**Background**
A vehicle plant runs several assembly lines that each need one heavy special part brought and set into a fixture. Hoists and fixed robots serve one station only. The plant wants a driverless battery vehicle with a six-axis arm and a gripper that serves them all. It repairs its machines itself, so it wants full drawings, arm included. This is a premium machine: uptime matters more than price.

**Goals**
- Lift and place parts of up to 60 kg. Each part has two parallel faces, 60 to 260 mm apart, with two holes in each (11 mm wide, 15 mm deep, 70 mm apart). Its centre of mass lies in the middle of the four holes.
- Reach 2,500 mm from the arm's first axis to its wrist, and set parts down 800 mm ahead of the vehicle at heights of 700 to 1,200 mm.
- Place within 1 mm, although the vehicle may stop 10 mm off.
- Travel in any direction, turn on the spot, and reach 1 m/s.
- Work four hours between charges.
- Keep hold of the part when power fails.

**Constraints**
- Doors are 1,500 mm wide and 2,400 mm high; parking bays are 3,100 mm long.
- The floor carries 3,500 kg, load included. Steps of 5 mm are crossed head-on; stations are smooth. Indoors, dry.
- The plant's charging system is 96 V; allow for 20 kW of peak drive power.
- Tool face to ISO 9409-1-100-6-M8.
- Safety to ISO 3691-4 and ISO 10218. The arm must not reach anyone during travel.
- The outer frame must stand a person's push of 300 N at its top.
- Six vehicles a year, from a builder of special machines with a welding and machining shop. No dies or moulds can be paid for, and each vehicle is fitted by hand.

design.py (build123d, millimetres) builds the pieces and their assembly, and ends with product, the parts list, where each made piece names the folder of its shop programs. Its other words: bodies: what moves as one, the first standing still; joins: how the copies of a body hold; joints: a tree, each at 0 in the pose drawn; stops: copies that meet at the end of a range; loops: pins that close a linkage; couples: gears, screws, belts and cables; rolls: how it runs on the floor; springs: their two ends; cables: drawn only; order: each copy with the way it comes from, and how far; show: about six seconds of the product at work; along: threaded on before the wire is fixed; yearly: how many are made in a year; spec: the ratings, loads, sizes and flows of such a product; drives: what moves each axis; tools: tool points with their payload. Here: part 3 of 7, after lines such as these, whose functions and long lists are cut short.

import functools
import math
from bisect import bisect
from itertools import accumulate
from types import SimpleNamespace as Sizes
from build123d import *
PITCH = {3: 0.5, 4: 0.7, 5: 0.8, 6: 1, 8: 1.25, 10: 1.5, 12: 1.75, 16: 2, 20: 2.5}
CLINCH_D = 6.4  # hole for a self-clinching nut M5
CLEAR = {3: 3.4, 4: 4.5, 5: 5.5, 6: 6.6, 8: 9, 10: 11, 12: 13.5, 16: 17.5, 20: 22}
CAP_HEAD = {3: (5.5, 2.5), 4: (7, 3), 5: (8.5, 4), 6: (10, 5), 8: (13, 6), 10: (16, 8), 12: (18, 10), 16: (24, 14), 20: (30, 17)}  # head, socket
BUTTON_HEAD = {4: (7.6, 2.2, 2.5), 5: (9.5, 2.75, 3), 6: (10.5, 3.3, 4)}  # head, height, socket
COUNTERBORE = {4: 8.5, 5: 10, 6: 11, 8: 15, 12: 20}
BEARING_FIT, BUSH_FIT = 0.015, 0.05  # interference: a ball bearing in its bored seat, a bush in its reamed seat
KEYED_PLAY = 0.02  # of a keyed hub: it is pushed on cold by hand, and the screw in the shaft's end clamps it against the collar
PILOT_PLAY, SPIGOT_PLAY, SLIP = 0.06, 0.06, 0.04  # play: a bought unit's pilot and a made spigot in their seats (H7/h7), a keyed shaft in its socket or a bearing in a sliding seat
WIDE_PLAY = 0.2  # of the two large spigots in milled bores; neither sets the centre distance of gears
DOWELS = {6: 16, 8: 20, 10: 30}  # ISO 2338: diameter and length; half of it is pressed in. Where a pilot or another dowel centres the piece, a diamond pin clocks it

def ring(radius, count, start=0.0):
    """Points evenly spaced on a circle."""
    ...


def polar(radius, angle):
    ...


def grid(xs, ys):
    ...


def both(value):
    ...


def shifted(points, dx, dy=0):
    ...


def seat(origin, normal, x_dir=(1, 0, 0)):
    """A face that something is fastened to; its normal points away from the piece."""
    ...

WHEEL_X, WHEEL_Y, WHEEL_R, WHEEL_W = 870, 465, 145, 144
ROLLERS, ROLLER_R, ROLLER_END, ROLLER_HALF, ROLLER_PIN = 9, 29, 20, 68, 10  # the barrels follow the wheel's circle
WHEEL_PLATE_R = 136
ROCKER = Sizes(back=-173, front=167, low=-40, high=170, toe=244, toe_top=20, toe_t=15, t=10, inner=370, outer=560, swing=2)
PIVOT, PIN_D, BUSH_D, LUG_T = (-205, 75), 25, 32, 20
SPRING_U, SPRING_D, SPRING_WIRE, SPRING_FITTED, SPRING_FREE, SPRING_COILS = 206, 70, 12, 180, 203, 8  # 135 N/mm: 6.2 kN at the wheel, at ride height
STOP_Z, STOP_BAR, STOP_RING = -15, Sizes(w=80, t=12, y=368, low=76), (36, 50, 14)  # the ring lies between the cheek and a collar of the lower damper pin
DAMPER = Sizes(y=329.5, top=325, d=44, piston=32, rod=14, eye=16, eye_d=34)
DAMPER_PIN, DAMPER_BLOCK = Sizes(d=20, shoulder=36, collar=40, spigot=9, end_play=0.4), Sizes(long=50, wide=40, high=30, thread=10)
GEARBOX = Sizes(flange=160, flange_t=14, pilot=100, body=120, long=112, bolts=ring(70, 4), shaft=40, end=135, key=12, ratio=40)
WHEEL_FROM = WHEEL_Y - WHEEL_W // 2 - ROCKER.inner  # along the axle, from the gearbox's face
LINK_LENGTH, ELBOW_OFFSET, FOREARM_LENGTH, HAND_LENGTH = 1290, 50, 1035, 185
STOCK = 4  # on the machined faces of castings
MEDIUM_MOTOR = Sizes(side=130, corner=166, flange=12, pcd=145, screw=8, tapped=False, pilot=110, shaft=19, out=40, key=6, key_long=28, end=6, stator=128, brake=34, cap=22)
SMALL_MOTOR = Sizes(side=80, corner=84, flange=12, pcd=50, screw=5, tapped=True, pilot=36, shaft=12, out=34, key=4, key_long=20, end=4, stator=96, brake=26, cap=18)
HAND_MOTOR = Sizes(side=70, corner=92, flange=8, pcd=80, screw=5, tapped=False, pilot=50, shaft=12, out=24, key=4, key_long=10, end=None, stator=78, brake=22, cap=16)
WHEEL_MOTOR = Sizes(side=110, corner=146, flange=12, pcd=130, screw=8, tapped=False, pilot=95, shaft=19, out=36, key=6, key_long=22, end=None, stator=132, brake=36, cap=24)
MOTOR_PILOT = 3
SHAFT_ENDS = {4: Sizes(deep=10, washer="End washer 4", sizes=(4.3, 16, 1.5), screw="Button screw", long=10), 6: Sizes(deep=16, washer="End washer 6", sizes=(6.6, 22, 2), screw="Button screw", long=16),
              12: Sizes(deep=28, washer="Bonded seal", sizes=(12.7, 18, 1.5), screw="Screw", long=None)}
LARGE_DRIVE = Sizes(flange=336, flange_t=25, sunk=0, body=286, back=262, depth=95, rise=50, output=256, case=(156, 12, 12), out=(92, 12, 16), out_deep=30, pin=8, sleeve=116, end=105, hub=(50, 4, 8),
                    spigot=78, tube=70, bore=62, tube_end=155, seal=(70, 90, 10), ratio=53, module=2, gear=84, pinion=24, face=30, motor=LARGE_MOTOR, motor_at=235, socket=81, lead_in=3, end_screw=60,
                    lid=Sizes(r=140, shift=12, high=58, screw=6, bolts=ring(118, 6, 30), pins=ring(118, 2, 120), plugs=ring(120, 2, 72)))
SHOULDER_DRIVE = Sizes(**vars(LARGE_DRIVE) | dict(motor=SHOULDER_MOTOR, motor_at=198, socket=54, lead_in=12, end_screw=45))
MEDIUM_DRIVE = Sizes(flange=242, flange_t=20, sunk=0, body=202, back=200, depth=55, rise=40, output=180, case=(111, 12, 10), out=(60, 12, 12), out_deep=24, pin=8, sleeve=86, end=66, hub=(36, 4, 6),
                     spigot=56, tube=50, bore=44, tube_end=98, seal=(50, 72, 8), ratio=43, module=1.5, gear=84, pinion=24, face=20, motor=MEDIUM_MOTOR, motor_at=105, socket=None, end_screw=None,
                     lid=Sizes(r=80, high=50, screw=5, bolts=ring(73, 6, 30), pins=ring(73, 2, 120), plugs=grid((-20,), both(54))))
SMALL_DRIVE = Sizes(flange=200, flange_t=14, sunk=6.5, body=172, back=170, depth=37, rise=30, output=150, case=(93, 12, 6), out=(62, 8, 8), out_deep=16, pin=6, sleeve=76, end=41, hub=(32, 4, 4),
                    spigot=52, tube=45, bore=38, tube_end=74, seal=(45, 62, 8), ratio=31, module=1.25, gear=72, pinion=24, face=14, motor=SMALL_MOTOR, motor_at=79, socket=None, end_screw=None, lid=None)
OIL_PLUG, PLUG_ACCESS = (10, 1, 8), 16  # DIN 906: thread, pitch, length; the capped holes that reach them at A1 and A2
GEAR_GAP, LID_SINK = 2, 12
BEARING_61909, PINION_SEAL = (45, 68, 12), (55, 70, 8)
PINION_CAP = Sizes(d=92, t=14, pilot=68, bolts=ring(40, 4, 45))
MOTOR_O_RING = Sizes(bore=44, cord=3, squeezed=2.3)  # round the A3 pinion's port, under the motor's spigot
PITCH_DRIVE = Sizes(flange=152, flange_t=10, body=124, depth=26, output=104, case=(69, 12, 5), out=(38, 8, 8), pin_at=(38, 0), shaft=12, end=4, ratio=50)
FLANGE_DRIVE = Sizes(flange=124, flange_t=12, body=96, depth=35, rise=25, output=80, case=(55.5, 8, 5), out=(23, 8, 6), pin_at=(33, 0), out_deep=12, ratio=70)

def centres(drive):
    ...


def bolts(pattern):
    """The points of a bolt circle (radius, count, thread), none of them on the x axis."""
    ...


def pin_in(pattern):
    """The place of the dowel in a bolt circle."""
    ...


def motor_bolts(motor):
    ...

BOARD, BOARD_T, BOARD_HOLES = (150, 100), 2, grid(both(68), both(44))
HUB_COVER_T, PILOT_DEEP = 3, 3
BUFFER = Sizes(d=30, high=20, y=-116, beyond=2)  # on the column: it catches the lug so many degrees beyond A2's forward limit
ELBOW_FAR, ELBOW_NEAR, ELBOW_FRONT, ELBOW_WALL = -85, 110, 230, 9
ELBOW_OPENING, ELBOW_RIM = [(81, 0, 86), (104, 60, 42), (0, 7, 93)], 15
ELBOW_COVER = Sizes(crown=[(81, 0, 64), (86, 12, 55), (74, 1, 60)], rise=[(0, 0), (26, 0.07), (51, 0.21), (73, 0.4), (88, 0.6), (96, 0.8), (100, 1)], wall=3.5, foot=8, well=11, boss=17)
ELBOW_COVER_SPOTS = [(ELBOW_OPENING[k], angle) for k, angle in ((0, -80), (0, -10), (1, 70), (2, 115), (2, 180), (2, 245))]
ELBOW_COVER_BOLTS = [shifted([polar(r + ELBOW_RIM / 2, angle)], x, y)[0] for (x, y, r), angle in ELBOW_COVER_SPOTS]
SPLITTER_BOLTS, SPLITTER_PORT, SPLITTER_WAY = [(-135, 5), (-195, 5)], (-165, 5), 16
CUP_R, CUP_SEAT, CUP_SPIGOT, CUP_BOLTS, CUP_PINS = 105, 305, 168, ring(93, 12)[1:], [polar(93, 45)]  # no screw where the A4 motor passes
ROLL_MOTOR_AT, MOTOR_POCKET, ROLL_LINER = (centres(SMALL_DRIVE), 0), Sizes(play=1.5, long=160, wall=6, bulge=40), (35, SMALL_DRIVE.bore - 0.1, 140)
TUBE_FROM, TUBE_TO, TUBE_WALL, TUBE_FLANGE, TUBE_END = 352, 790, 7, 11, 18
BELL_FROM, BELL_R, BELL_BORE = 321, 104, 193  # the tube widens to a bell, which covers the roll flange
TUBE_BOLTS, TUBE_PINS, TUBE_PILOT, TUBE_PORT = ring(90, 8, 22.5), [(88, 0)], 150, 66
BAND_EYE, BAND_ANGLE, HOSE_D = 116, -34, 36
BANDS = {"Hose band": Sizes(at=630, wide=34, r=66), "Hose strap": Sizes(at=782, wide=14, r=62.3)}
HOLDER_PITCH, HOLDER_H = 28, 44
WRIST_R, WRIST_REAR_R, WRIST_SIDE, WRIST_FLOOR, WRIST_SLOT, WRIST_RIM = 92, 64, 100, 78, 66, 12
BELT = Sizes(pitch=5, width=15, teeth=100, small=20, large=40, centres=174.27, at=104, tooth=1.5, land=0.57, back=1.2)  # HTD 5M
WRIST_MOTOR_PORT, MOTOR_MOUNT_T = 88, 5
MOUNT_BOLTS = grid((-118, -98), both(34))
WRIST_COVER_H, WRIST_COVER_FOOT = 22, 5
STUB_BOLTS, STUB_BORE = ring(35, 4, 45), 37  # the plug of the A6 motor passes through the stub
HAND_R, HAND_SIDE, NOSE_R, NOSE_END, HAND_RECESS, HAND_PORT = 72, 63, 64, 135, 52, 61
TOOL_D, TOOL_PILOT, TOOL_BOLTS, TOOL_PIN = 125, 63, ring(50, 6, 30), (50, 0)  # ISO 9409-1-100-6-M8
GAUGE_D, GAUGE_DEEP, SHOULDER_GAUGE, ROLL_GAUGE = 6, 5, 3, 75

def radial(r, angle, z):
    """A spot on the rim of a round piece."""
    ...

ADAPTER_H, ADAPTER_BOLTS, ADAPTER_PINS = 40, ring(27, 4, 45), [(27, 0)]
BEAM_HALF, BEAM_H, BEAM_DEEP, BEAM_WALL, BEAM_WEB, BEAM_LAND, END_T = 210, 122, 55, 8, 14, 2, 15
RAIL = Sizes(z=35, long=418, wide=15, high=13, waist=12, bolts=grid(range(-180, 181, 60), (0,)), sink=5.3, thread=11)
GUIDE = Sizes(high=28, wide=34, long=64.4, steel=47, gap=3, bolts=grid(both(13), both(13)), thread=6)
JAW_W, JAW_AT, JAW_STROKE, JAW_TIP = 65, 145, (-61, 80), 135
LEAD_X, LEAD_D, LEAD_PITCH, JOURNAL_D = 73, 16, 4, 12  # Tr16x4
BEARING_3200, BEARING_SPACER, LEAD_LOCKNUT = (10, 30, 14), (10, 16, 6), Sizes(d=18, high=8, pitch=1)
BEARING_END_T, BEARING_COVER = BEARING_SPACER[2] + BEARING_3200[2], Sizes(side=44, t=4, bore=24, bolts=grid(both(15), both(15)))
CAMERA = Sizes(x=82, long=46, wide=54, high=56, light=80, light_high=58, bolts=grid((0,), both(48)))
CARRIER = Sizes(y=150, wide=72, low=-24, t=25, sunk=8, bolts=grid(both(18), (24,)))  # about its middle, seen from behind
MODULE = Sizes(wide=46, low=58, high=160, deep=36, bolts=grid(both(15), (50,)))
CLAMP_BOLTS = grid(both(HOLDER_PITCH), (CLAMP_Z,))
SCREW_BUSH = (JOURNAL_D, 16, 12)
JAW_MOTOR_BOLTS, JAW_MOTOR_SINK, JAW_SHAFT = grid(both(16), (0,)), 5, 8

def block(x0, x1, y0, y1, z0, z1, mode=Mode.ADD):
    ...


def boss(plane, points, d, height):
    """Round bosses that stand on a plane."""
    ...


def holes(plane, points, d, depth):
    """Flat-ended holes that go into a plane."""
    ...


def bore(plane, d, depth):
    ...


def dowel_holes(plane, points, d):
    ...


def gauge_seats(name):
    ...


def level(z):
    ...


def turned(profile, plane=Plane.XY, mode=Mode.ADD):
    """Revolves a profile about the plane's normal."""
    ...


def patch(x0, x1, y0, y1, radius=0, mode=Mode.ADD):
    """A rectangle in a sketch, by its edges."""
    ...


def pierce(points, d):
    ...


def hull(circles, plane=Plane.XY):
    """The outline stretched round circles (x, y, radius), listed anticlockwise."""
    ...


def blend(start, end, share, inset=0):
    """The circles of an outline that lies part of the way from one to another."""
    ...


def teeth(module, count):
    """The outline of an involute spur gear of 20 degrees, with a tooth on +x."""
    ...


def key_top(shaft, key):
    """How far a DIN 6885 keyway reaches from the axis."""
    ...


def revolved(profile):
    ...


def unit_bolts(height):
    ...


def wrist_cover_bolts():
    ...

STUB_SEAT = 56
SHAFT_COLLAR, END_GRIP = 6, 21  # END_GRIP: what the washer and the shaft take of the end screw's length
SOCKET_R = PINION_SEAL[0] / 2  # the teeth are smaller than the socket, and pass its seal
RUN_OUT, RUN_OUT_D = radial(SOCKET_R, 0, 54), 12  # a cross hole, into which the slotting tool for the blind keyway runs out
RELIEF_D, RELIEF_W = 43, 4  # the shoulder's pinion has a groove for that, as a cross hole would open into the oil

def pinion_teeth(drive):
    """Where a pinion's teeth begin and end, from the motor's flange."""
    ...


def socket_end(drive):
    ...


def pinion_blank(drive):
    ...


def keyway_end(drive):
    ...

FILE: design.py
def pinion(drive):
    """The flanks of all pinions and gears are ground after hardening; their process plans have no step for it"""
    (low, high), motor = pinion_teeth(drive), drive.motor
    with BuildPart() as gear:
        turned(pinion_blank(drive))
        with BuildSketch(level(low)):
            Circle(drive.module * drive.pinion)
            add(teeth(drive.module, drive.pinion), mode=Mode.SUBTRACT)
        extrude(amount=high - low, mode=Mode.SUBTRACT)
        block(0, key_top(motor.shaft, motor.key), -motor.key / 2, motor.key / 2, 0, keyway_end(drive), Mode.SUBTRACT)  # DIN 6885
        if drive is LARGE_DRIVE:
            bore(RUN_OUT, RUN_OUT_D, SOCKET_R / 2)
        if drive is SHOULDER_DRIVE:
            bore(level(socket_end(drive)), RELIEF_D, RELIEF_W)
    return gear.part


def make_large_pinion():
    return pinion(LARGE_DRIVE)


def make_shoulder_pinion():
    return pinion(SHOULDER_DRIVE)


def make_elbow_pinion():
    return pinion(MEDIUM_DRIVE)


def make_roll_pinion():
    return pinion(SMALL_DRIVE)


def gear_room(drive):
    """Radius and depth of the room round a gear, from the reducer's back."""
    return drive.module * (drive.gear + 2) / 2 + GEAR_GAP, drive.end + drive.face + GEAR_GAP - drive.depth


def tube_room(drive):
    """Diameter and depth of the room round the cable tube, from the reducer's back. Where the tube ends inside the case, only its bore goes on,
    so that a wall stays between the cables and the motor's pilot."""
    return drive.tube + 4, min(drive.tube_end - drive.depth + 1, drive.lid.high)


def case_features(drive):
    """What both gear cases have; they lie on the reducer's back with z = 0."""
    lid, top, (_, seal_d, seal_w) = drive.lid, level(drive.lid.high), drive.seal
    bore(under(0), seal_d, gear_room(drive)[1] + seal_w)
    bore(under(0), *tube_room(drive))
    bore(top, drive.bore, lid.high)
    holes(top, lid.bolts, CLEAR[lid.screw], lid.high)
    holes(top, lid.bolts, COUNTERBORE[lid.screw], LID_SINK)
    holes(top, lid.plugs, OIL_PLUG[0], lid.high)
    dowel_holes(level(DOWELS[6] / 2 + 1), lid.pins, 6)


OIL_WAY = [(0.95 * x, 0.95 * y, 12) for x, y in LARGE_DRIVE.lid.plugs]  # from the gear room to the plugs
LARGE_PORT, ELBOW_PORT, PORT_FLOOR = 59, 42, 2.5  # the pinions stand in these blind bores
CAP_THREAD = 14
O_RING_SEAT = (MOTOR_O_RING.bore + 2 * MOTOR_O_RING.cord, MOTOR_PILOT + MOTOR_O_RING.squeezed)  # diameter, and depth from the motor's flange


def make_large_gear_case():
    drive, lid, at = LARGE_DRIVE, LARGE_DRIVE.lid, [(centres(LARGE_DRIVE), 0)]
    radius, deep = gear_room(drive)
    with BuildPart() as case:
        boss(Plane.XY, [(lid.shift, 0)], 2 * lid.r, lid.high)
        bore(under(0), 2 * radius, deep)
        extrude(hull(OIL_WAY), amount=deep, dir=(0, 0, 1), mode=Mode.SUBTRACT)
        holes(level(lid.high), at, PINION_CAP.pilot, PILOT_DEEP + 1)
        holes(level(lid.high), at, LARGE_PORT, lid.high - PORT_FLOOR)
        holes(level(lid.high), shifted(PINION_CAP.bolts, *at[0]), 4, CAP_THREAD)
        case_features(drive)
    return case.part


ELBOW_CASE = [(0, 0, MEDIUM_DRIVE.lid.r), (centres(MEDIUM_DRIVE), 0, MEDIUM_MOTOR.corner / 2)]


def make_elbow_gear_case():
    """It carries the A3 motor too."""
    drive, top, at = MEDIUM_DRIVE, level(MEDIUM_DRIVE.lid.high), (centres(MEDIUM_DRIVE), 0)
    radius, deep = gear_room(drive)
    with BuildPart() as case:
        extrude(hull(ELBOW_CASE), amount=drive.lid.high, dir=(0, 0, 1))
        bore(under(0), 2 * radius, deep)
        holes(top, [at], ELBOW_PORT, drive.lid.high - PORT_FLOOR)
        holes(top, [at], drive.motor.pilot, MOTOR_PILOT + 1)
        holes(top, [at], *O_RING_SEAT)
        holes(top, shifted(motor_bolts(drive.motor), *at), 8, 18)  # two open into the oil; their screws are set with sealant
        case_features(drive)
    return case.part


CAP_RING = [(LARGE_PORT / 2, -PILOT_DEEP), ((PINION_CAP.pilot - SPIGOT_PLAY) / 2, -PILOT_DEEP, 0.5), ((PINION_CAP.pilot - SPIGOT_PLAY) / 2, 0), (PINION_CAP.d / 2, 0, 0.5),
            (PINION_CAP.d / 2, PINION_CAP.t, 0.5), (PINION_SEAL[1] / 2, PINION_CAP.t, 0.5), (PINION_SEAL[1] / 2, PINION_CAP.t - PINION_SEAL[2]), (LARGE_PORT / 2, PINION_CAP.t - PINION_SEAL[2])]
CARTRIDGE = [(0, -10), (5.016, -10, 0.5), (5.016, 0), (10, 0), (10, 28, 1), (0, 28)]  # its shank is 10 s6


def make_pinion_cap():
    """Carries the pinion's seal, centred in the gear case."""
    with BuildPart() as cap:
        turned(CAP_RING)
        holes(level(PINION_CAP.t), PINION_CAP.bolts, CLEAR[4], PINION_CAP.t)
    return cap.part


def make_gauge_cartridge():
    with BuildPart() as cartridge:
        turned(CARTRIDGE)
        bore(level(CARTRIDGE[-1][1]), GAUGE_D, 2 * GAUGE_DEEP)
    return cartridge.part


CUP_DEEP, CUP_FLOOR, CUP_SCREW_SEAT = CUP_SEAT - ELBOW_FRONT, 10, 68
CUP_PORT, CUP_SEAL_AT = SMALL_DRIVE.tube + 4, CUP_FLOOR - SMALL_DRIVE.seal[2]
CUP_WAIST, CUP_COLLAR, CUP_END, CUP_LIP = 101, 52, CUP_DEEP + SMALL_DRIVE.flange_t, SMALL_DRIVE.flange / 2 + 0.5  # the waist swells to a collar, whose lip hides the reducer's flange
CUP_PLUGS = [radial(CUP_WAIST, angle, 24) for angle in both(105)]
CUP_WALL = CUP_WAIST - SMALL_DRIVE.body / 2
ROLL_HOUSING = [(CUP_PORT / 2, -STOCK, 1), ((CUP_SPIGOT - WIDE_PLAY) / 2, -STOCK, 0.5), ((CUP_SPIGOT - WIDE_PLAY) / 2, 0), (CUP_WAIST, 0), (CUP_WAIST, CUP_COLLAR - 18), (CUP_R, CUP_COLLAR), (CUP_R, CUP_END, 1),
                (CUP_LIP, CUP_END, 0.5), (CUP_LIP, CUP_DEEP), (SMALL_DRIVE.body / 2, CUP_DEEP, 0.5), (SMALL_DRIVE.body / 2, CUP_FLOOR), (SMALL_DRIVE.seal[1] / 2, CUP_FLOOR, 0.5),
                (SMALL_DRIVE.seal[1] / 2, CUP_SEAL_AT), (CUP_PORT / 2, CUP_SEAL_AT)]


def make_roll_housing():
    with BuildPart() as cup:
        turned(ROLL_HOUSING)
        holes(level(CUP_FLOOR), [ROLL_MOTOR_AT], SMALL_MOTOR.pilot, CUP_FLOOR + STOCK)
        holes(level(CUP_FLOOR), shifted(motor_bolts(SMALL_MOTOR), *ROLL_MOTOR_AT), CLEAR[5], CUP_FLOOR + STOCK)
        holes(level(CUP_DEEP), bolts(SMALL_DRIVE.case), 6, 16)
        holes(level(CUP_DEEP), CUP_BOLTS, COUNTERBORE[6], CUP_DEEP - CUP_SCREW_SEAT)
        holes(level(CUP_DEEP), CUP_BOLTS, CLEAR[6], CUP_DEEP)
        for spot in CUP_PLUGS:
            bore(spot, OIL_PLUG[0], 12)
            bore(spot, OIL_PLUG[0] - OIL_PLUG[1], CUP_WALL + 2)
        dowel_holes(level(CUP_DEEP), pin_in(SMALL_DRIVE.case), 6)
        dowel_holes(level(DOWELS[6] / 2 + 1), CUP_PINS, 6)
        gauge_seats("Roll housing")
    return cup.part


ROLL_FACE, ROLL_WAY = TUBE_FROM - CUP_SEAT - SMALL_DRIVE.rise, SMALL_DRIVE.bore / 2 + 1
ROLL_FLANGE = [(ROLL_WAY, 0, 1), (SMALL_DRIVE.output / 2, 0), (SMALL_DRIVE.output / 2, -PILOT_DEEP, 0.5), (BELL_BORE / 2 - 0.5, -PILOT_DEEP, 1), (BELL_BORE / 2 - 0.5, ROLL_FACE, 1),
               ((TUBE_PILOT - SPIGOT_PLAY) / 2, ROLL_FACE), ((TUBE_PILOT - SPIGOT_PLAY) / 2, ROLL_FACE + STOCK, 0.5), (ROLL_WAY, ROLL_FACE + STOCK, 1)]


def make_roll_flange():
    with BuildPart() as disc:
        turned(ROLL_FLANGE)
        holes(level(ROLL_FACE + STOCK), bolts(SMALL_DRIVE.out), CLEAR[8], ROLL_FACE + STOCK)
        holes(level(ROLL_FACE), TUBE_BOLTS, 6, ROLL_FACE + 1)
        dowel_holes(under(0), pin_in(SMALL_DRIVE.out), 6)
        dowel_holes(level(ROLL_FACE), TUBE_PINS, 6)
    return disc.part


# The shoulder stands 0.5 off the bearing, so that the reducer alone locates the hand.
THIN_JOURNAL_R = 22.505  # k5, for the bearing 61909
STUB = [(STUB_BORE / 2, -27, 1), (THIN_JOURNAL_R, -27, 0.5), (THIN_JOURNAL_R, -14.5), (25, -14.5), (25, -12), (STUB_SEAT / 2 - 0.02, -12, 0.5), (STUB_SEAT / 2 - 0.02, 0), (41, 0), (41, 5, 0.5), (STUB_BORE / 2, 5, 1)]


def make_wrist_stub():
    with BuildPart() as stub:
        turned(STUB)
        holes(level(5), STUB_BOLTS, CLEAR[5], 5)
    return stub.part


def make_motor_mount():
    """Carries the A5 motor; its slots tension the belt."""
    with BuildPart() as plate:
        with BuildSketch():
            add(hull([(-BELT.centres, 0, 48), (MOUNT_BOLTS[2][0], MOUNT_BOLTS[2][1], 12), (MOUNT_BOLTS[3][0], MOUNT_BOLTS[3][1], 12)]))
            pierce([(-BELT.centres, 0)], SMALL_MOTOR.pilot + 0.2)
            pierce(shifted(motor_bolts(SMALL_MOTOR), -BELT.centres), CLEAR[5])
            with Locations(*MOUNT_BOLTS):
                SlotOverall(CLEAR[5] + 4, CLEAR[5], mode=Mode.SUBTRACT)
        extrude(amount=MOTOR_MOUNT_T)
    return plate.part

TOOL_T, TOOL_SCREW_SEAT = HAND_LENGTH - NOSE_END - FLANGE_DRIVE.rise, 10
TOOL_FLANGE = [(10, 0, 0.5), (FLANGE_DRIVE.output / 2, 0), (FLANGE_DRIVE.output / 2, -PILOT_DEEP, 0.5), (TOOL_D / 2, -PILOT_DEEP, 1), (TOOL_D / 2, TOOL_T, 1), (TOOL_PILOT / 2, TOOL_T, 0.5), (TOOL_PILOT / 2, TOOL_T - 6), (10, TOOL_T - 6, 0.5)]


def make_tool_flange():
    with BuildPart() as disc:
        turned(TOOL_FLANGE)
        holes(level(TOOL_T), bolts(FLANGE_DRIVE.out), COUNTERBORE[6], TOOL_T - TOOL_SCREW_SEAT)
        holes(level(TOOL_T), bolts(FLANGE_DRIVE.out), CLEAR[6], TOOL_T)
        holes(level(TOOL_T), TOOL_BOLTS, 8, 18)
        holes(level(TOOL_T), [TOOL_PIN], 8, 10)
        dowel_holes(under(0), [FLANGE_DRIVE.pin_at], 6)
        gauge_seats("Tool flange")
    return disc.part


def make_elbow_cover():
    """Its screws stand in open notches round the foot."""
    c, high = ELBOW_COVER, ELBOW_COVER.rise[-1][0]
    base = blend(ELBOW_OPENING, ELBOW_OPENING, 0, -ELBOW_RIM)
    dome = lambda wall: Solid.make_loft([hull(blend(base, c.crown, share, wall), level(z - wall * share)).outer_wire() for z, share in c.rise])

    def notches(wide, z):
        with BuildSketch(level(z)) as slots:
            for at, (_, angle) in zip(ELBOW_COVER_BOLTS, ELBOW_COVER_SPOTS):
                SlotCenterPoint(Vector(*at) + Vector(*polar(ELBOW_RIM, angle)), at, wide)
        return slots.sketch

    with BuildPart() as cover:
        add(dome(0))
        with BuildPart(mode=Mode.SUBTRACT):
            add(dome(c.wall))
            extrude(notches(c.boss, 0), amount=high, mode=Mode.SUBTRACT)
        extrude(notches(c.well, c.foot), amount=high, mode=Mode.SUBTRACT)
        holes(level(c.foot), ELBOW_COVER_BOLTS, CLEAR[5], c.foot)
    return cover.part


def make_wrist_cover():
    outline = lambda z, inset: hull([(0, 0, WRIST_R - inset), (-BELT.centres, 0, WRIST_REAR_R - inset)], level(z))
    h = WRIST_COVER_H
    with BuildPart() as cover:
        loft([outline(z, inset) for z, inset in ((0, 0), (7, 1), (12, 3.5), (16, 8), (19, 14), (21, 22), (h, 34))], ruled=True)
        loft([outline(z, inset) for z, inset in ((0, WRIST_RIM), (11, WRIST_RIM + 1), (16, 17), (18, 24), (h - 3, 35))], ruled=True, mode=Mode.SUBTRACT)
        holes(level(h), wrist_cover_bolts(), COUNTERBORE[4], h - WRIST_COVER_FOOT)
        holes(level(h), wrist_cover_bolts(), CLEAR[4], h)
    return cover.part


BAND_EAR, BAND_SLIT = 11, 6  # the slit takes up the scatter of the casting
BAND_SEAT = seat((0, -BAND_EAR, 0), (0, -1, 0))


def band_bolt(b):
    return -b.r - 15, b.wide / 2


def hose_band(b):
    """A slit collar round the forearm, with the eye for the hose on +x."""
    with BuildPart() as band:
        with BuildSketch():
            Circle(b.r + 6)
            patch(-b.r - 23, 0, -BAND_EAR, BAND_EAR, 2)
            patch(0, BAND_EYE, -14, 14)
            with Locations((BAND_EYE, 0)):
                Circle(HOSE_D / 2 + 13)
                Circle(HOSE_D / 2 + 7, mode=Mode.SUBTRACT)
            Circle(b.r, mode=Mode.SUBTRACT)
            patch(-2 * b.r, 0, -BAND_SLIT / 2, BAND_SLIT / 2, mode=Mode.SUBTRACT)
        extrude(amount=b.wide)
        holes(BAND_SEAT, [band_bolt(b)], CLEAR[5], 2 * BAND_EAR)
    return band.part


def make_hose_band():
    return hose_band(BANDS["Hose band"])


def make_hose_strap():
    return hose_band(BANDS["Hose strap"])


SPLITTER_X, SPLITTER_Y, HOLDER_Y = -165, -85, -180
SPLITTER_UNITS = {"Splitter box": (80, 90, 60, [(SPLITTER_X, SPLITTER_Y)])}


def make_splitter_plate():
    with BuildPart() as plate:
        with BuildSketch():
            patch(SPLITTER_X - 48, SPLITTER_X + 48, -202, 20, 10)
            pierce(SPLITTER_BOLTS, CLEAR[8])
            pierce([SPLITTER_PORT], 12)
            pierce(shifted(unit_bolts(90), SPLITTER_X, SPLITTER_Y) + grid((SPLITTER_X - HOLDER_PITCH, SPLITTER_X + HOLDER_PITCH), (HOLDER_Y,)), 5)
        extrude(amount=BEAM_WALL)
    return plate.part


def make_brake_board():
    with BuildPart() as board:
        with BuildSketch():
            Rectangle(*BOARD)
            pierce(BOARD_HOLES, 3.2)
        extrude(amount=BOARD_T)
    return board.part


# ================================================================ gripper
ADAPTER_DISC, BEAM_PILOT = 18, 32
ADAPTER = [(10, -5, 0.5), (TOOL_PILOT / 2 - 0.02, -5, 0.5), (TOOL_PILOT / 2 - 0.02, 0), (TOOL_D / 2, 0, 0.5), (TOOL_D / 2, ADAPTER_DISC, 1), (40, ADAPTER_DISC), (40, ADAPTER_H, 0.5),
           (BEAM_PILOT / 2 - 0.02, ADAPTER_H), (BEAM_PILOT / 2 - 0.02, ADAPTER_H + 4, 0.5), (10, ADAPTER_H + 4, 0.5)]


def make_gripper_adapter():
    with BuildPart() as disc:
        turned(ADAPTER)
        holes(level(ADAPTER_DISC), TOOL_BOLTS, CLEAR[8], ADAPTER_DISC)
        holes(level(ADAPTER_DISC), [TOOL_PIN], 8, ADAPTER_DISC)
        holes(level(ADAPTER_H), ADAPTER_BOLTS, 8, 18)
        dowel_holes(level(ADAPTER_H), ADAPTER_PINS, 6)
    return disc.part


BEAM_BACK = seat((0, 0, 0), (-1, 0, 0), (0, -1, 0))  # x runs to the right of the arm, y up
BEAM_UNDER = seat((-ADAPTER_H, 0, -BEAM_H / 2), (0, 0, -1))
BEAM_ENDS = {side: seat((LEAD_X - ADAPTER_H, side * BEAM_HALF, 0), (0, side, 0)) for side in (-1, 1)}  # about the lead screw
RAIL_SEATS = [seat((BEAM_WEB, 0, z), (1, 0, 0), (0, 1, 0)) for z in both(RAIL.z)]
LAND_SEAT, LAND_HALF, ADAPTER_SINK = seat((BEAM_WEB + BEAM_LAND, 0, 0), (1, 0, 0), (0, 1, 0)), RAIL.z - RAIL.wide / 2, (14, 8.5)
END_OUTLINE = (ADAPTER_H - LEAD_X, ADAPTER_H + BEAM_DEEP - LEAD_X, -BEAM_H / 2, BEAM_H / 2)
END_BOLTS = grid((END_OUTLINE[0] + BEAM_WEB / 2,), both(33)) + grid(both(12), both((BEAM_H - BEAM_WALL) / 2))
END_PINS, END_THREAD, BACK_THREAD = grid((END_OUTLINE[0] + BEAM_WEB / 2,), both(46)), 14, 11
on_back = lambda points: [(-y, z) for y, z in points]


def make_gripper_beam():
    with BuildPart() as beam:
        block(0, BEAM_DEEP, -BEAM_HALF, BEAM_HALF, -BEAM_H / 2, BEAM_H / 2)
        block(BEAM_WEB, BEAM_DEEP, -BEAM_HALF, BEAM_HALF, BEAM_WALL - BEAM_H / 2, BEAM_H / 2 - BEAM_WALL, Mode.SUBTRACT)
        block(BEAM_WEB, BEAM_WEB + BEAM_LAND, -BEAM_HALF, BEAM_HALF, -LAND_HALF, LAND_HALF)
        bore(BEAM_BACK, BEAM_PILOT, BEAM_WEB + BEAM_LAND)
        holes(LAND_SEAT, ADAPTER_BOLTS, CLEAR[8], BEAM_WEB + BEAM_LAND)
        holes(LAND_SEAT, ADAPTER_BOLTS, *ADAPTER_SINK)
        dowel_holes(BEAM_BACK, on_back(ADAPTER_PINS), 6)
        holes(BEAM_BACK, shifted(CARRIER.bolts, -CARRIER.y), 5, BACK_THREAD)
        holes(BEAM_UNDER, shifted(CAMERA.bolts, CAMERA.x), 5, BEAM_WALL)
        for face in RAIL_SEATS:
            holes(face, RAIL.bolts, 4, RAIL.thread)
        for face in BEAM_ENDS.values():
            holes(face, END_BOLTS, 4, END_THREAD)
            dowel_holes(face, END_PINS, 6)
    return beam.part


CARRIER_OUTLINE = (-CARRIER.wide / 2, CARRIER.wide / 2, CARRIER.low, BEAM_H / 2)


def make_module_carrier():
    top = level(CARRIER.t)
    with BuildPart() as carrier:
        block(*CARRIER_OUTLINE, 0, CARRIER.t)
        holes(top, CARRIER.bolts, CLEAR[5], CARRIER.t)
        holes(top, CARRIER.bolts, COUNTERBORE[5], CARRIER.sunk)
        holes(top, MODULE.bolts + CLAMP_BOLTS, 5, BACK_THREAD)
    return carrier.part


def end_block(t):
    """What both ends of the beam have; they lie on it with z = 0, about the lead screw."""
    block(*END_OUTLINE, 0, t)
    holes(level(t), END_BOLTS, CLEAR[4], t)
    dowel_holes(under(0), END_PINS, 6)


def make_beam_end():
    with BuildPart() as end:
        end_block(END_T)
        bore(level(END_T), SCREW_BUSH[1], END_T)
        holes(level(END_T), JAW_MOTOR_BOLTS, CLEAR[4], END_T)
        holes(under(0), JAW_MOTOR_BOLTS, 8, JAW_MOTOR_SINK)
    return end.part


def make_bearing_end():
    top = level(BEARING_END_T)
    with BuildPart() as end:
        end_block(BEARING_END_T)
        bore(top, BEARING_COVER.bore, BEARING_END_T)
        bore(top, BEARING_3200[1] + SLIP / 2, BEARING_3200[2])
        holes(top, BEARING_COVER.bolts, 4, END_THREAD)
    return end.part


def make_bearing_cover():
    """Clamps the outer ring of the lead screw's bearing."""
    with BuildPart() as cover:
        with BuildSketch():
            RectangleRounded(BEARING_COVER.side, BEARING_COVER.side, 5)
            pierce([(0, 0)], BEARING_COVER.bore)
            pierce(BEARING_COVER.bolts, CLEAR[4])
        extrude(amount=BEARING_COVER.t)
    return cover.part


JAW_SOLE, JAW_T, FINGER_T, JAW_LUG = ADAPTER_H + BEAM_WEB + GUIDE.high - LEAD_X, 11, 18, (-16, 17)  # the lug for the nut: how far it reaches back, and half its width
JAW_OUTLINE = (JAW_SOLE, JAW_TIP - LEAD_X, BEAM_WALL + 1 - BEAM_H / 2, BEAM_H / 2 - BEAM_WALL - 1)
JAW_SEAT, FINGER_FACE = seat((JAW_SOLE, 0, JAW_W / 2), (-1, 0, 0), (0, 0, 1)), (JAW_W + FINGER_T) / 2
JAW_BOLTS = [at for z in both(RAIL.z) for at in shifted(GUIDE.bolts, 0, z)]
PAD, NUT_D = (30, 92, 4), 24
PAD_AT, GRIP_PINS = JAW_OUTLINE[1] - PAD[0] / 2 - 3, grid((0,), both(35))  # the pins enter holes in the part or its carrier
GRIP_PIN_D, GRIP_PIN_FIT = 10, 0.02  # only their press fit holds them: 0.011 to 0.035 tight on m6


def make_jaw():
    """About the lead screw; z = JAW_W looks toward the other jaw. The finger stands between the screws of the blocks."""
    _, tip, low, high = JAW_OUTLINE
    with BuildPart() as jaw:
        block(JAW_SOLE, JAW_SOLE + JAW_T, low, high, 0, JAW_W)
        block(JAW_LUG[0], JAW_SOLE, -JAW_LUG[1], JAW_LUG[1], 0, JAW_W)
        block(JAW_SOLE, tip, low, high, FINGER_FACE - FINGER_T, FINGER_FACE)
        bore(level(JAW_W), NUT_D, JAW_W)
        holes(JAW_SEAT, JAW_BOLTS, CLEAR[4], JAW_T)
        holes(level(FINGER_FACE), shifted(GRIP_PINS, PAD_AT), GRIP_PIN_D - GRIP_PIN_FIT, FINGER_T)
    return jaw.part


def make_jaw_pad():
    with BuildPart() as pad:
        with BuildSketch():
            Rectangle(*PAD[:2])
            pierce(GRIP_PINS, CLEAR[GRIP_PIN_D])
        extrude(amount=PAD[2])
    return pad.part


# ================================================================ bought: fasteners and bearings
def screw_body(head, m, length, socket, socket_deep):
    with BuildPart() as screw:
        turned([(0, -length), (m / 2, -length, min(0.6, 0.12 * m)), (m / 2, 0), *head])
        with BuildSketch(level(head[-1][1])):
            RegularPolygon(socket / 2, 6, major_radius=False)
        extrude(amount=-socket_deep, mode=Mode.SUBTRACT)
    return screw.part


def make_screw(m, length):
    d, socket = CAP_HEAD[m]
    return screw_body([(d / 2, 0), (d / 2, m, m / 10), (0, m)], m, length, socket, 0.55 * m)


def make_button_screw(m, length):
    d, h, socket = BUTTON_HEAD[m]
    return screw_body([(d / 2, 0), (d / 2, 0.15 * h), (0.45 * d, 0.4 * h), (0.22 * d, h), (0, h)], m, length, socket, 0.6 * h)


def make_flange_screw():
    """ISO 7380-2 M5x12."""
    return screw_body([(5.9, 0), (5.9, 1), (4.5, 1), (2.1, 2.75), (0, 2.75)], 5, 12, 3, 1.6)


def make_grommet(hole):
    """A rubber bush for a cable hole; its flange stands on z = 0."""
    r, deep = hole / 2, min(8, hole / 2)
    return revolved([(r - 2, -deep), (r + 0.3, -deep, 0.8), (r + 0.3, 0), (r + 4, 0), (r + 4, 2), (r - 2, 2)])


def make_sleeve(inside, outside, length):
    return revolved([(inside / 2, 0), (outside / 2, 0), (outside / 2, length), (inside / 2, length)])


def make_bush(inside, outside, length):
    """As pressed in, with its running clearance."""
    return make_sleeve(inside + 0.04, outside + BUSH_FIT, length)


def make_flanged_bush(inside, outside, length, flange_d, flange_t):
    """Its flange stands on z = 0."""
    r, seat_r = inside / 2 + 0.02, (outside + BUSH_FIT) / 2
    return revolved([(r, flange_t - length), (seat_r, flange_t - length, 0.5), (seat_r, 0), (flange_d / 2, 0), (flange_d / 2, flange_t), (r, flange_t)])


def make_shaft_seal(shaft, outside, width):
    """DIN 3760 A, before its seat and its shaft squeeze it; the oil is on the side of +z."""
    r, seat_r = shaft / 2, outside / 2 + 0.15
    return revolved([(r + 1.5, 0), (seat_r, 0, 0.5), (seat_r, width), (seat_r - 1.5, width), (seat_r - 1.5, 2), (r + 2.5, 2), (r + 2.5, width - 0.5), (r + 1.5, width - 0.5), (r - 0.3, 0.7 * width), (r + 1.5, 2)])


def make_o_ring(sizes):
    with BuildPart() as o_ring:
        Torus((sizes.bore + sizes.cord) / 2, sizes.cord / 2)
    return o_ring.part


def make_oil_plug():
    return screw_body([(0, 0)], OIL_PLUG[0], OIL_PLUG[2], 5, 4)


def make_access_cap():
    r = PLUG_ACCESS / 2
    return revolved([(0, 0), (r - 1.5, 0), (r - 1.5, -6), (r + 0.3, -6, 0.8), (r + 0.3, 0), (r + 2, 0), (r + 2, 1.5, 0.5), (0, 1.5)])


def make_arm_buffer():
    return revolved([(0, 2), (BUFFER.d / 2, 2), (BUFFER.d / 2, BUFFER.high, 3), (0, BUFFER.high)])


def make_buffer_stud():
    return revolved([(0, -20), (4, -20, 0.6), (4, 0), (BUFFER.d / 2, 0), (BUFFER.d / 2, 2), (0, 2)])


def make_dowel(d, length):
    return revolved([(0, 0), (d / 2, 0, d / 10), (d / 2, length, d / 10), (0, length)])


def make_diamond_pin(d):
    """The shank is r6 and the head g6. The head bears on two lands only, which look along y."""
    length, land, shank, head = DOWELS[d], d / 8, d / 2 + 0.01, d / 2 - 0.005
    with BuildPart() as pin:
        turned([(0, 0), (shank, 0, d / 10), (shank, length / 2), (2 * land, length / 2), (2 * land, length / 2 + 0.5), (head, length / 2 + 0.5), (head, length, d / 10), (0, length)])
        with BuildSketch(level(length / 2)):
            Rectangle(2 * d, 2 * d)
            Polygon((land, -d / 2), (3 * land, 0), (land, d / 2), (-land, d / 2), (-3 * land, 0), (-land, -d / 2), align=None, mode=Mode.SUBTRACT)
        extrude(amount=length / 2, mode=Mode.SUBTRACT)
    return pin.part


def make_nut(m, flats, height):
    with BuildPart() as nut:
        with BuildSketch():
            RegularPolygon(flats / 2, 6, major_radius=False)
            Circle(m / 2, mode=Mode.SUBTRACT)
        extrude(amount=height)
    return nut.part


def make_locknut(m, flats, height, overall):
    with BuildPart() as nut:
        add(make_nut(m, flats, height))
        turned([(m / 2, height), (0.47 * flats, height), (0.47 * flats, overall, 0.07 * flats), (m / 2, overall)])
    return nut.part


def make_clinch_nut():
    with BuildPart() as nut:
        boss(Plane.XY, [(0, 0)], 8.7, 2)
        boss(level(-0.9), [(0, 0)], CLINCH_D, 0.9)
        holes(level(2), [(0, 0)], 5, 2.9)
    return nut.part


def tapped(plane, points, m, depth, male=False, pitch=None):
    """The threads of a bought piece, for the product's list."""
    at = lambda p, z: [round(v, 3) for v in plane.from_local_coords(Vector(*p, z))]
    return [{"male": male, "d": m, "pitch": pitch or PITCH[m], "from": at(p, 0), "to": at(p, -depth)} for p in points]


def under(z):
    return seat((0, 0, z), (0, 0, -1))


# ================================================================ bought: servo motors, each of stator, brake, resolver and rotor
def motor_section(m, grooves=False):
    with BuildSketch() as outline:
        Rectangle(m.side, m.side)
        Circle(m.corner / 2, mode=Mode.INTERSECT)
        if not m.tapped:
            edge = m.pcd / math.sqrt(8) - CAP_HEAD[m.screw][0] / 2 - 1.5
            for sx, sy in grid((-1, 1), (-1, 1)):
                patch(sx * edge, sx * m.side, sy * edge, sy * m.side, 4, Mode.SUBTRACT)
        if grooves:
            with PolarLocations(m.side / 2, 4), GridLocations(1, m.side / 7, 1, 3):
                Rectangle(m.side / 20, m.side / 18, mode=Mode.SUBTRACT)
    return outline.sketch


def make_motor_stator(m):
    with BuildPart() as stator:
        with BuildSketch():
            Rectangle(m.side, m.side)
            Circle(m.corner / 2, mode=Mode.INTERSECT)
        extrude(amount=-m.flange)
        extrude(motor_section(m, grooves=m.side > 100), amount=m.stator, dir=(0, 0, -1))
        boss(Plane.XY, [(0, 0)], m.pilot - PILOT_PLAY, MOTOR_PILOT)
        holes(Plane.XY, motor_bolts(m), m.screw if m.tapped else CLEAR[m.screw], m.flange + 2 * m.tapped)
        bore(level(-m.flange - 6), 0.5 * m.side + 2, m.stator - m.flange - 12)
        bore(level(MOTOR_PILOT), m.shaft + 6.1, m.stator + MOTOR_PILOT)
        if m.side > 100:  # two sockets
            block(-0.3 * m.side, -0.08 * m.side, m.side / 2 - 6, m.side / 2 + 30, -m.stator + 4, -m.stator + 40)
            block(0.08 * m.side, 0.26 * m.side, m.side / 2 - 6, m.side / 2 + 24, -m.stator + 4, -m.stator + 34)
    return stator.part


def make_motor_brake(m):
    with BuildPart() as brake:
        extrude(Pos(0, 0, -m.stator) * motor_section(m), amount=m.brake, dir=(0, 0, -1))
        bore(level(-m.stator), 0.6 * m.side + 2, 9)
        bore(level(-m.stator), m.shaft + 6.1, m.brake)
    return brake.part


def make_motor_resolver(m):
    top, r = -m.stator - m.brake, 0.36 * m.side
    with BuildPart() as cap:
        turned([(0.15 * m.side + 1, top), (r, top), (r, top - m.cap, 4), (0, top - m.cap), (0, top - m.cap + 4), (0.15 * m.side + 1, top - m.cap + 4)])
        if m is HAND_MOTOR:  # outlet of its two leads
            block(r - 4, 33, -7, 7, top - 13, top - 0.5)
        elif m is SMALL_MOTOR:  # angled hybrid socket with its plug
            boss(under(top - m.cap), [(0, 0)], 24, 42)
            boss(seat((0, 0, top - m.cap - 30), (-1, 0, 0), (0, 1, 0)), [(0, 0)], 21, 40)
    return cap.part


def make_motor_rotor(m):
    r, journal, end = m.shaft / 2, m.shaft / 2 + 3, -m.stator - m.brake
    with BuildPart() as rotor:
        turned([(0, m.out), (r, m.out, 0.5), (r, SHAFT_COLLAR), (journal, SHAFT_COLLAR), (journal, -m.flange - 7), (m.side / 4, -m.flange - 7), (m.side / 4, 7 - m.stator), (journal, 7 - m.stator),
                (journal, -m.stator - 1), (0.3 * m.side, -m.stator - 1), (0.3 * m.side, -m.stator - 8), (journal, -m.stator - 8), (journal, end - 1), (0.15 * m.side, end - 1), (0.15 * m.side, end - 9), (0, end - 9)])
        block(0, key_top(m.shaft, m.key) - 0.3, -m.key / 2, m.key / 2, SHAFT_COLLAR + 4, SHAFT_COLLAR + 4 + m.key_long)
        if m.end:
            bore(level(m.out), m.end, SHAFT_ENDS[m.end].deep)
    return rotor.part


# ================================================================ bought: reducers, each of case, output and input
REDUCER_BACK, REDUCER_PILOT, REDUCER_NECK = 15, 30, 12


def make_hollow_case(d):
    r, floor, pilot = d.output / 2 + 0.45, REDUCER_BACK - d.depth, (d.body - PILOT_PLAY) / 2
    with BuildPart() as case:
        turned([(d.sleeve / 2 + 0.45, -d.depth), (d.back / 2, -d.depth, 0.5), (d.back / 2, -REDUCER_PILOT), (pilot, -REDUCER_PILOT), (pilot, 0), (d.flange / 2, 0), (d.flange / 2, d.flange_t, 1),
                (d.body / 2, d.flange_t), (d.body / 2, d.rise - 7, 1), (r, d.rise - 7), (r, 10.3), (r + 4, 10.3), (r + 4, -10.3), (r - REDUCER_NECK, -10.3), (r - REDUCER_NECK, floor), (d.sleeve / 2 + 0.45, floor)])
        holes(level(d.flange_t), bolts(d.case), CLEAR[d.case[2]], d.flange_t)
        if d.sunk:
            holes(level(d.flange_t), bolts(d.case), COUNTERBORE[d.case[2]], d.sunk)
        dowel_holes(under(0), pin_in(d.case), d.pin)
        if d.lid:
            holes(under(-d.depth), d.lid.bolts, d.lid.screw, 13)
            dowel_holes(under(-d.depth), d.lid.pins, 6)
    return case.part


def make_hollow_output(d):
    r, floor = (d.output - PILOT_PLAY) / 2, REDUCER_BACK + 0.5 - d.depth
    with BuildPart() as output:
        turned([(d.bore / 2, d.rise, 1), (r, d.rise, 1), (r, 10), (r + 4, 10), (r + 4, -10), (r - REDUCER_NECK, -10), (r - REDUCER_NECK, floor), (d.sleeve / 2 + 0.45, floor),
                (d.sleeve / 2 + 0.45, floor + 20), (d.tube / 2, floor + 20), (d.tube / 2, -d.tube_end), (d.bore / 2, -d.tube_end, 1)])
        holes(level(d.rise), bolts(d.out), d.out[2], d.out_deep)
        dowel_holes(level(d.rise), pin_in(d.out), d.pin)
    return output.part


def make_hollow_input(d):
    r, top = d.tube / 2 + 0.45, REDUCER_BACK + 20 - d.depth
    with BuildPart() as sleeve:
        turned([(r, top), (d.sleeve / 2, top), (d.sleeve / 2, -d.end), (d.spigot / 2 - 0.02, -d.end), (d.spigot / 2 - 0.02, -d.end - 6, 0.5), (r, -d.end - 6)])
        holes(under(-d.end), bolts(d.hub), d.hub[2], 2.5 * d.hub[2])
    return sleeve.part


PITCH_TOP, PITCH_SCREW_SEAT, PULLEY_FROM = 12, 2, BELT.at - WRIST_FLOOR - BELT.width / 2 - 1.5
PULLEY_TO, PULLEY_HUB = PULLEY_FROM + BELT.width + 3, 20


def make_pitch_case():
    d = PITCH_DRIVE
    r, pilot = d.output / 2 + 0.45, (d.body - PILOT_PLAY) / 2
    with BuildPart() as case:
        turned([(r, 3 - d.depth), (pilot, 3 - d.depth, 1), (pilot, 0), (d.flange / 2, 0), (d.flange / 2, d.flange_t, 0.5), (r, d.flange_t), (r, 0.3), (r + 3, 0.3), (r + 3, -12.3), (r, -12.3)])
        holes(level(d.flange_t), bolts(d.case), CLEAR[5], d.flange_t)
    return case.part


def make_pitch_output():
    d = PITCH_DRIVE
    r = (d.output - PILOT_PLAY) / 2
    with BuildPart() as output:
        turned([(0, -d.depth), (r, -d.depth, 0.5), (r, -12), (r + 3, -12), (r + 3, 0), (r, 0), (r, PITCH_TOP, 0.5), (9.05, PITCH_TOP), (9.05, 0.3), (20.3, 0.3), (20.3, -16.3), (0, -16.3)])
        holes(level(PITCH_TOP), bolts(d.out), COUNTERBORE[8], PITCH_TOP - PITCH_SCREW_SEAT)
        holes(level(PITCH_TOP), bolts(d.out), CLEAR[8], PITCH_TOP + d.depth)
        dowel_holes(under(-d.depth), [d.pin_at], 6)
    return output.part


def make_pitch_input():
    r, end = PITCH_DRIVE.shaft / 2, PULLEY_TO - 1
    with BuildPart() as shaft:
        turned([(0, -16), (20, -16), (20, 0), (9, 0), (9, PULLEY_FROM), (r, PULLEY_FROM), (r, end, 0.5), (0, end)])
        block(0, key_top(2 * r, 4) - 0.3, -2, 2, PULLEY_FROM + 2, end - 1)
        bore(level(end), PITCH_DRIVE.end, SHAFT_ENDS[PITCH_DRIVE.end].deep)
    return shaft.part


def make_flange_case():
    d = FLANGE_DRIVE
    r, pilot = d.output / 2 + 0.45, (d.body - PILOT_PLAY) / 2
    with BuildPart() as case:
        turned([(12, 4 - d.depth), (HAND_MOTOR.pilot / 2, 4 - d.depth), (HAND_MOTOR.pilot / 2, -d.depth), (pilot, -d.depth, 1), (pilot, 0), (d.flange / 2, 0), (d.flange / 2, d.flange_t, 0.5), (d.body / 2, d.flange_t),
                (d.body / 2, d.rise - 5, 0.5), (r, d.rise - 5), (r, 8.3), (r + 3, 8.3), (r + 3, -4.3), (r, -4.3), (r, -20.5), (12, -20.5)])
        holes(level(d.flange_t), bolts(d.case), CLEAR[5], d.flange_t)
        holes(under(-d.depth), motor_bolts(HAND_MOTOR), 5, 12)
    return case.part


def make_flange_output():
    d = FLANGE_DRIVE
    r = (d.output - PILOT_PLAY) / 2
    with BuildPart() as output:
        turned([(0, d.rise), (r, d.rise, 0.5), (r, 8), (r + 3, 8), (r + 3, -4), (r, -4), (r, -20), (11.05, -20), (11.05, -2.7), (0, -2.7)])
        holes(level(d.rise), bolts(d.out), 6, d.out_deep + 2)
        dowel_holes(level(d.rise), [d.pin_at], 6)
    return output.part


def make_input_sleeve(m, outside, end):
    """A reducer's input, keyed for a motor's shaft; z runs from the motor's flange."""
    r = (m.shaft + SLIP) / 2
    with BuildPart() as sleeve:
        turned([(r, SHAFT_COLLAR), (outside / 2, SHAFT_COLLAR), (outside / 2, end), (0, end), (0, m.out + 2), (r, m.out + 2)])
        block(0, key_top(m.shaft, m.key), -m.key / 2, m.key / 2, 0, m.out + 2, Mode.SUBTRACT)
    return sleeve.part


def make_gearbox_case():
    g, m = GEARBOX, WHEEL_MOTOR
    with BuildPart() as case:
        turned([(0, 6), ((g.pilot - PILOT_PLAY) / 2, 6, 1), ((g.pilot - PILOT_PLAY) / 2, 0), (g.flange / 2, 0), (g.flange / 2, -g.flange_t, 1), (g.body / 2, -g.flange_t), (g.body / 2, 20 - g.long), (0, 20 - g.long)])
        block(-m.side / 2, m.side / 2, -m.side / 2, m.side / 2, -g.long, 20 - g.long)
        turned([(0, 7), (27.05, 7), (27.05, -19.7), (45.5, -19.7), (45.5, -70.3), (16, -70.3), (16, 4 - g.long), (m.pilot / 2, 4 - g.long), (m.pilot / 2, -g.long), (0, -g.long)], mode=Mode.SUBTRACT)
        holes(Plane.XY, g.bolts, CLEAR[10], g.flange_t)
        holes(under(-g.long), motor_bolts(m), 8, 17)
    return case.part


def make_gearbox_output():
    g = GEARBOX
    with BuildPart() as shaft:
        turned([(0, g.end), (g.shaft / 2, g.end, 1), (g.shaft / 2, WHEEL_FROM), (27, WHEEL_FROM), (27, -20), (45, -20), (45, -70), (15.05, -70), (15.05, -49.7), (0, -49.7)])
        block(0, key_top(g.shaft, g.key) - 0.3, -g.key / 2, g.key / 2, WHEEL_FROM + 12, g.end - 10)
        bore(level(g.end), 12, 34)
    return shaft.part


# ================================================================ bought: belt drive of A5
def pulley_radius(count):
    return count * BELT.pitch / (2 * math.pi)


def belt_point(s, h):
    """The point that lies s along the belt, clockwise from the top of the large pulley, and h outside its pitch line."""
    r1, r2 = pulley_radius(BELT.large), pulley_radius(BELT.small)
    a = math.asin((r1 - r2) / BELT.centres)
    run, wrap = BELT.centres * math.cos(a), r2 * (math.pi - 2 * a)
    if s < run:
        return (r1 + h) * math.sin(a) + s * math.cos(a), (r1 + h) * math.cos(a) - s * math.sin(a)
    if s < run + wrap:
        t = math.pi / 2 - a - (s - run) / r2
        return BELT.centres + (r2 + h) * math.cos(t), (r2 + h) * math.sin(t)
    if s < 2 * run + wrap:
        s -= run + wrap
        return BELT.centres + (r2 + h) * math.sin(a) - s * math.cos(a), -(r2 + h) * math.cos(a) - s * math.sin(a)
    t = a - math.pi / 2 - (s - 2 * run - wrap) / r1
    return (r1 + h) * math.cos(t), (r1 + h) * math.sin(t)


def make_belt():
    """From the large pulley at the origin to the small one on +x."""
    loop = lambda h: hull([(0, 0, pulley_radius(BELT.large) + h), (BELT.centres, 0, pulley_radius(BELT.small) + h)])
    with BuildPart() as belt:
        with BuildSketch(level(-BELT.width / 2)):
            add(loop(BELT.back))
            add(loop(-BELT.land), mode=Mode.SUBTRACT)
            with Locations(*(belt_point(k * BELT.pitch, -BELT.land - 0.2) for k in range(BELT.teeth))):
                Circle(BELT.tooth)
        extrude(amount=BELT.width)
    return belt.part


def pulley_phase(small):
    """The angle of a belt tooth that lies on a pulley, in the belt's coordinates."""
    x, y = belt_point((37 if small else 88) * BELT.pitch, 0)
    return math.degrees(math.atan2(y, x - BELT.centres * small))


def make_pulley(count):
    """Only the small one has flanges: the belt is laid round it, and then slides sideways onto the large one. Its hub reaches back to the motor's collar."""
    r, width, back = pulley_radius(count) - BELT.land, BELT.width + 1, (PULLEY_FROM - SHAFT_COLLAR) * (count == BELT.small)
    with BuildPart() as pulley:
        with BuildSketch(level(1)):
            Circle(r - 0.02)
            pierce(ring(r - 0.2, count), 2 * BELT.tooth + 0.3)
        extrude(amount=width)
        for z in (0, width + 1):
            boss(level(z), [(0, 0)], 2 * r + (6 if count == BELT.small else -6), 1)
        if back:
            boss(under(0), [(0, 0)], PULLEY_HUB, back)
        bore(level(width + 2), SMALL_MOTOR.shaft + KEYED_PLAY, width + 2 + back)
        block(0, key_top(SMALL_MOTOR.shaft, 4), -2, 2, -back, width + 2, Mode.SUBTRACT)
    return pulley.part


# ================================================================ bought: Mecanum wheels
ROLLER_AT = WHEEL_R - ROLLER_R


def roller_place(k, hand):
    """A roller about the wheel's middle, its pin at 45 degrees to the axle."""
    return Rot(0, 0, 360 * k / ROLLERS) * Pos(ROLLER_AT, 0, 0) * Rot(45 * hand, 0, 0)


def make_roller():
    end = ROLLER_END
    with BuildPart() as roller:
        with BuildSketch(Plane.XZ):
            with BuildLine():
                ThreePointArc((end, -ROLLER_HALF), (ROLLER_R, 0), (end, ROLLER_HALF))
                Polyline((end, ROLLER_HALF), (ROLLER_PIN / 2 + 0.05, ROLLER_HALF), (ROLLER_PIN / 2 + 0.05, -ROLLER_HALF), (end, -ROLLER_HALF))
            make_face()
        revolve(axis=Axis.Z)
    return roller.part


def make_mecanum_hub(hand):
    """The pins of the rollers stand in tabs that are bent in from the two side plates."""
    half, t, tab = WHEEL_W / 2, 7, ROLLER_HALF + 0.5
    with BuildPart() as hub:
        boss(level(-half), [(0, 0)], 90, WHEEL_W)
        for side in (-1, 1):
            root = (roller_place(0, hand) * Pos(0, 25 * side * hand, side * (tab + t / 2))).position
            with BuildSketch(level(side * (half - t / 2))):
                Circle(WHEEL_PLATE_R)
                pierce(ring(WHEEL_PLATE_R + 4, ROLLERS, math.degrees(math.atan2(root.Y, root.X)) + 180 / ROLLERS), 34)
            extrude(amount=t / 2, both=True)
            with BuildSketch(*(Plane(roller_place(k, hand) * Pos(0, 0, side * (tab + t / 2))) for k in range(ROLLERS))):
                Circle(8.5)
                patch(-8.5, 8.5, 0, 25 * side * hand)
            extrude(amount=t / 2, both=True)
        with Locations(*(roller_place(k, hand) for k in range(ROLLERS))):
            Cylinder(ROLLER_PIN / 2, 2 * tab + t)
        bore(level(half), GEARBOX.shaft, WHEEL_W)
        block(0, key_top(GEARBOX.shaft, GEARBOX.key), -GEARBOX.key / 2, GEARBOX.key / 2, -half, half, Mode.SUBTRACT)
    return hub.part


# ================================================================ bought: lockable dampers, which hang along -y from the upper eye
DAMPER_LONG, DAMPER_AXIS = DAMPER.top - WHEEL_R - STOP_Z, seat((0, 0, 0), (0, -1, 0))
DAMPER_TRAVEL = round(polar(SPRING_U - PIVOT[0], ROCKER.swing)[1], 1)


def eye_bore(y):
    """The bore of a damper's eye, with a lead-in at each end."""
    r, half = DAMPER_PIN.d / 2, DAMPER.eye / 2
    turned([(0, -half), (r + 0.5, -half), (r, 0.5 - half), (r, half - 0.5), (r + 0.5, half), (0, half)], seat((0, y, 0), (0, 0, 1)), Mode.SUBTRACT)


def make_damper():
    r, room, gland = DAMPER.d / 2, DAMPER.piston / 2 + 0.05, DAMPER.rod / 2 + 0.05
    with BuildPart() as tube:
        turned([(0, 0), (7, 0), (7, 20), (r, 20, 2), (r, 135, 2), (gland, 135), (gland, 115), (room, 115), (room, 65), (0, 65)], DAMPER_AXIS)
        boss(level(-DAMPER.eye / 2), [(0, 0)], DAMPER.eye_d, DAMPER.eye)
        eye_bore(0)
        block(-15, 15, -58, -28, -55, 0)  # valve
    return tube.part


def make_damper_rod():
    r, piston = DAMPER.rod / 2, DAMPER.piston / 2
    with BuildPart() as rod:
        turned([(0, 82), (piston, 82), (piston, 98), (r, 98), (r, DAMPER_LONG), (0, DAMPER_LONG)], DAMPER_AXIS)
        boss(level(-DAMPER.eye / 2), [(0, -DAMPER_LONG)], DAMPER.eye_d, DAMPER.eye)
        eye_bore(-DAMPER_LONG)
    return rod.part


# ================================================================ bought: gripper drive
LEAD_FLOAT, LEAD_THREAD, LEAD_END = 1, BEAM_HALF + BEARING_END_T, BEAM_HALF + BEARING_END_T + LEAD_LOCKNUT.high + 2  # from the screw's middle


def rail_section(length, play=0):
    """Along x, standing on z = 0."""
    w, waist, h = RAIL.wide / 2 + play, RAIL.waist / 2 + play, RAIL.high + play
    with BuildSketch(Plane.YZ) as outline:
        Polygon((0, 0), (w, 0), (w, 5.5), (waist, 7), (waist, 8.5), (w, 10), (w, h - 1), (w - 1, h), (0, h), align=None)
        mirror(about=Plane.YZ)
    return extrude(outline.sketch, amount=length / 2, both=True, mode=Mode.PRIVATE)


def make_guide_rail():
    with BuildPart() as rail:
        add(rail_section(RAIL.long))
        holes(level(RAIL.high), RAIL.bolts, CLEAR[4], RAIL.high)
        holes(level(RAIL.high), RAIL.bolts, 7.5, RAIL.sink)
    return rail.part


def make_guide_block():
    g = GUIDE
    with BuildPart() as guide:
        block(-g.steel / 2, g.steel / 2, -g.wide / 2, g.wide / 2, g.gap, g.high)
        block(-g.long / 2, g.long / 2, 0.5 - g.wide / 2, g.wide / 2 - 0.5, g.gap, g.high - 1)  # end caps
        add(rail_section(g.long, 0.05), mode=Mode.SUBTRACT)
        holes(level(g.high), g.bolts, 4, g.thread)
    return guide.part


def d_shaft(d, z0, z1, mode=Mode.ADD):
    with BuildSketch(level(z0)) as outline:
        Circle(d / 2)
        patch(d / 2 - 1, d, -d, d, mode=Mode.SUBTRACT)
    extrude(outline.sketch, amount=z1 - z0, mode=mode)
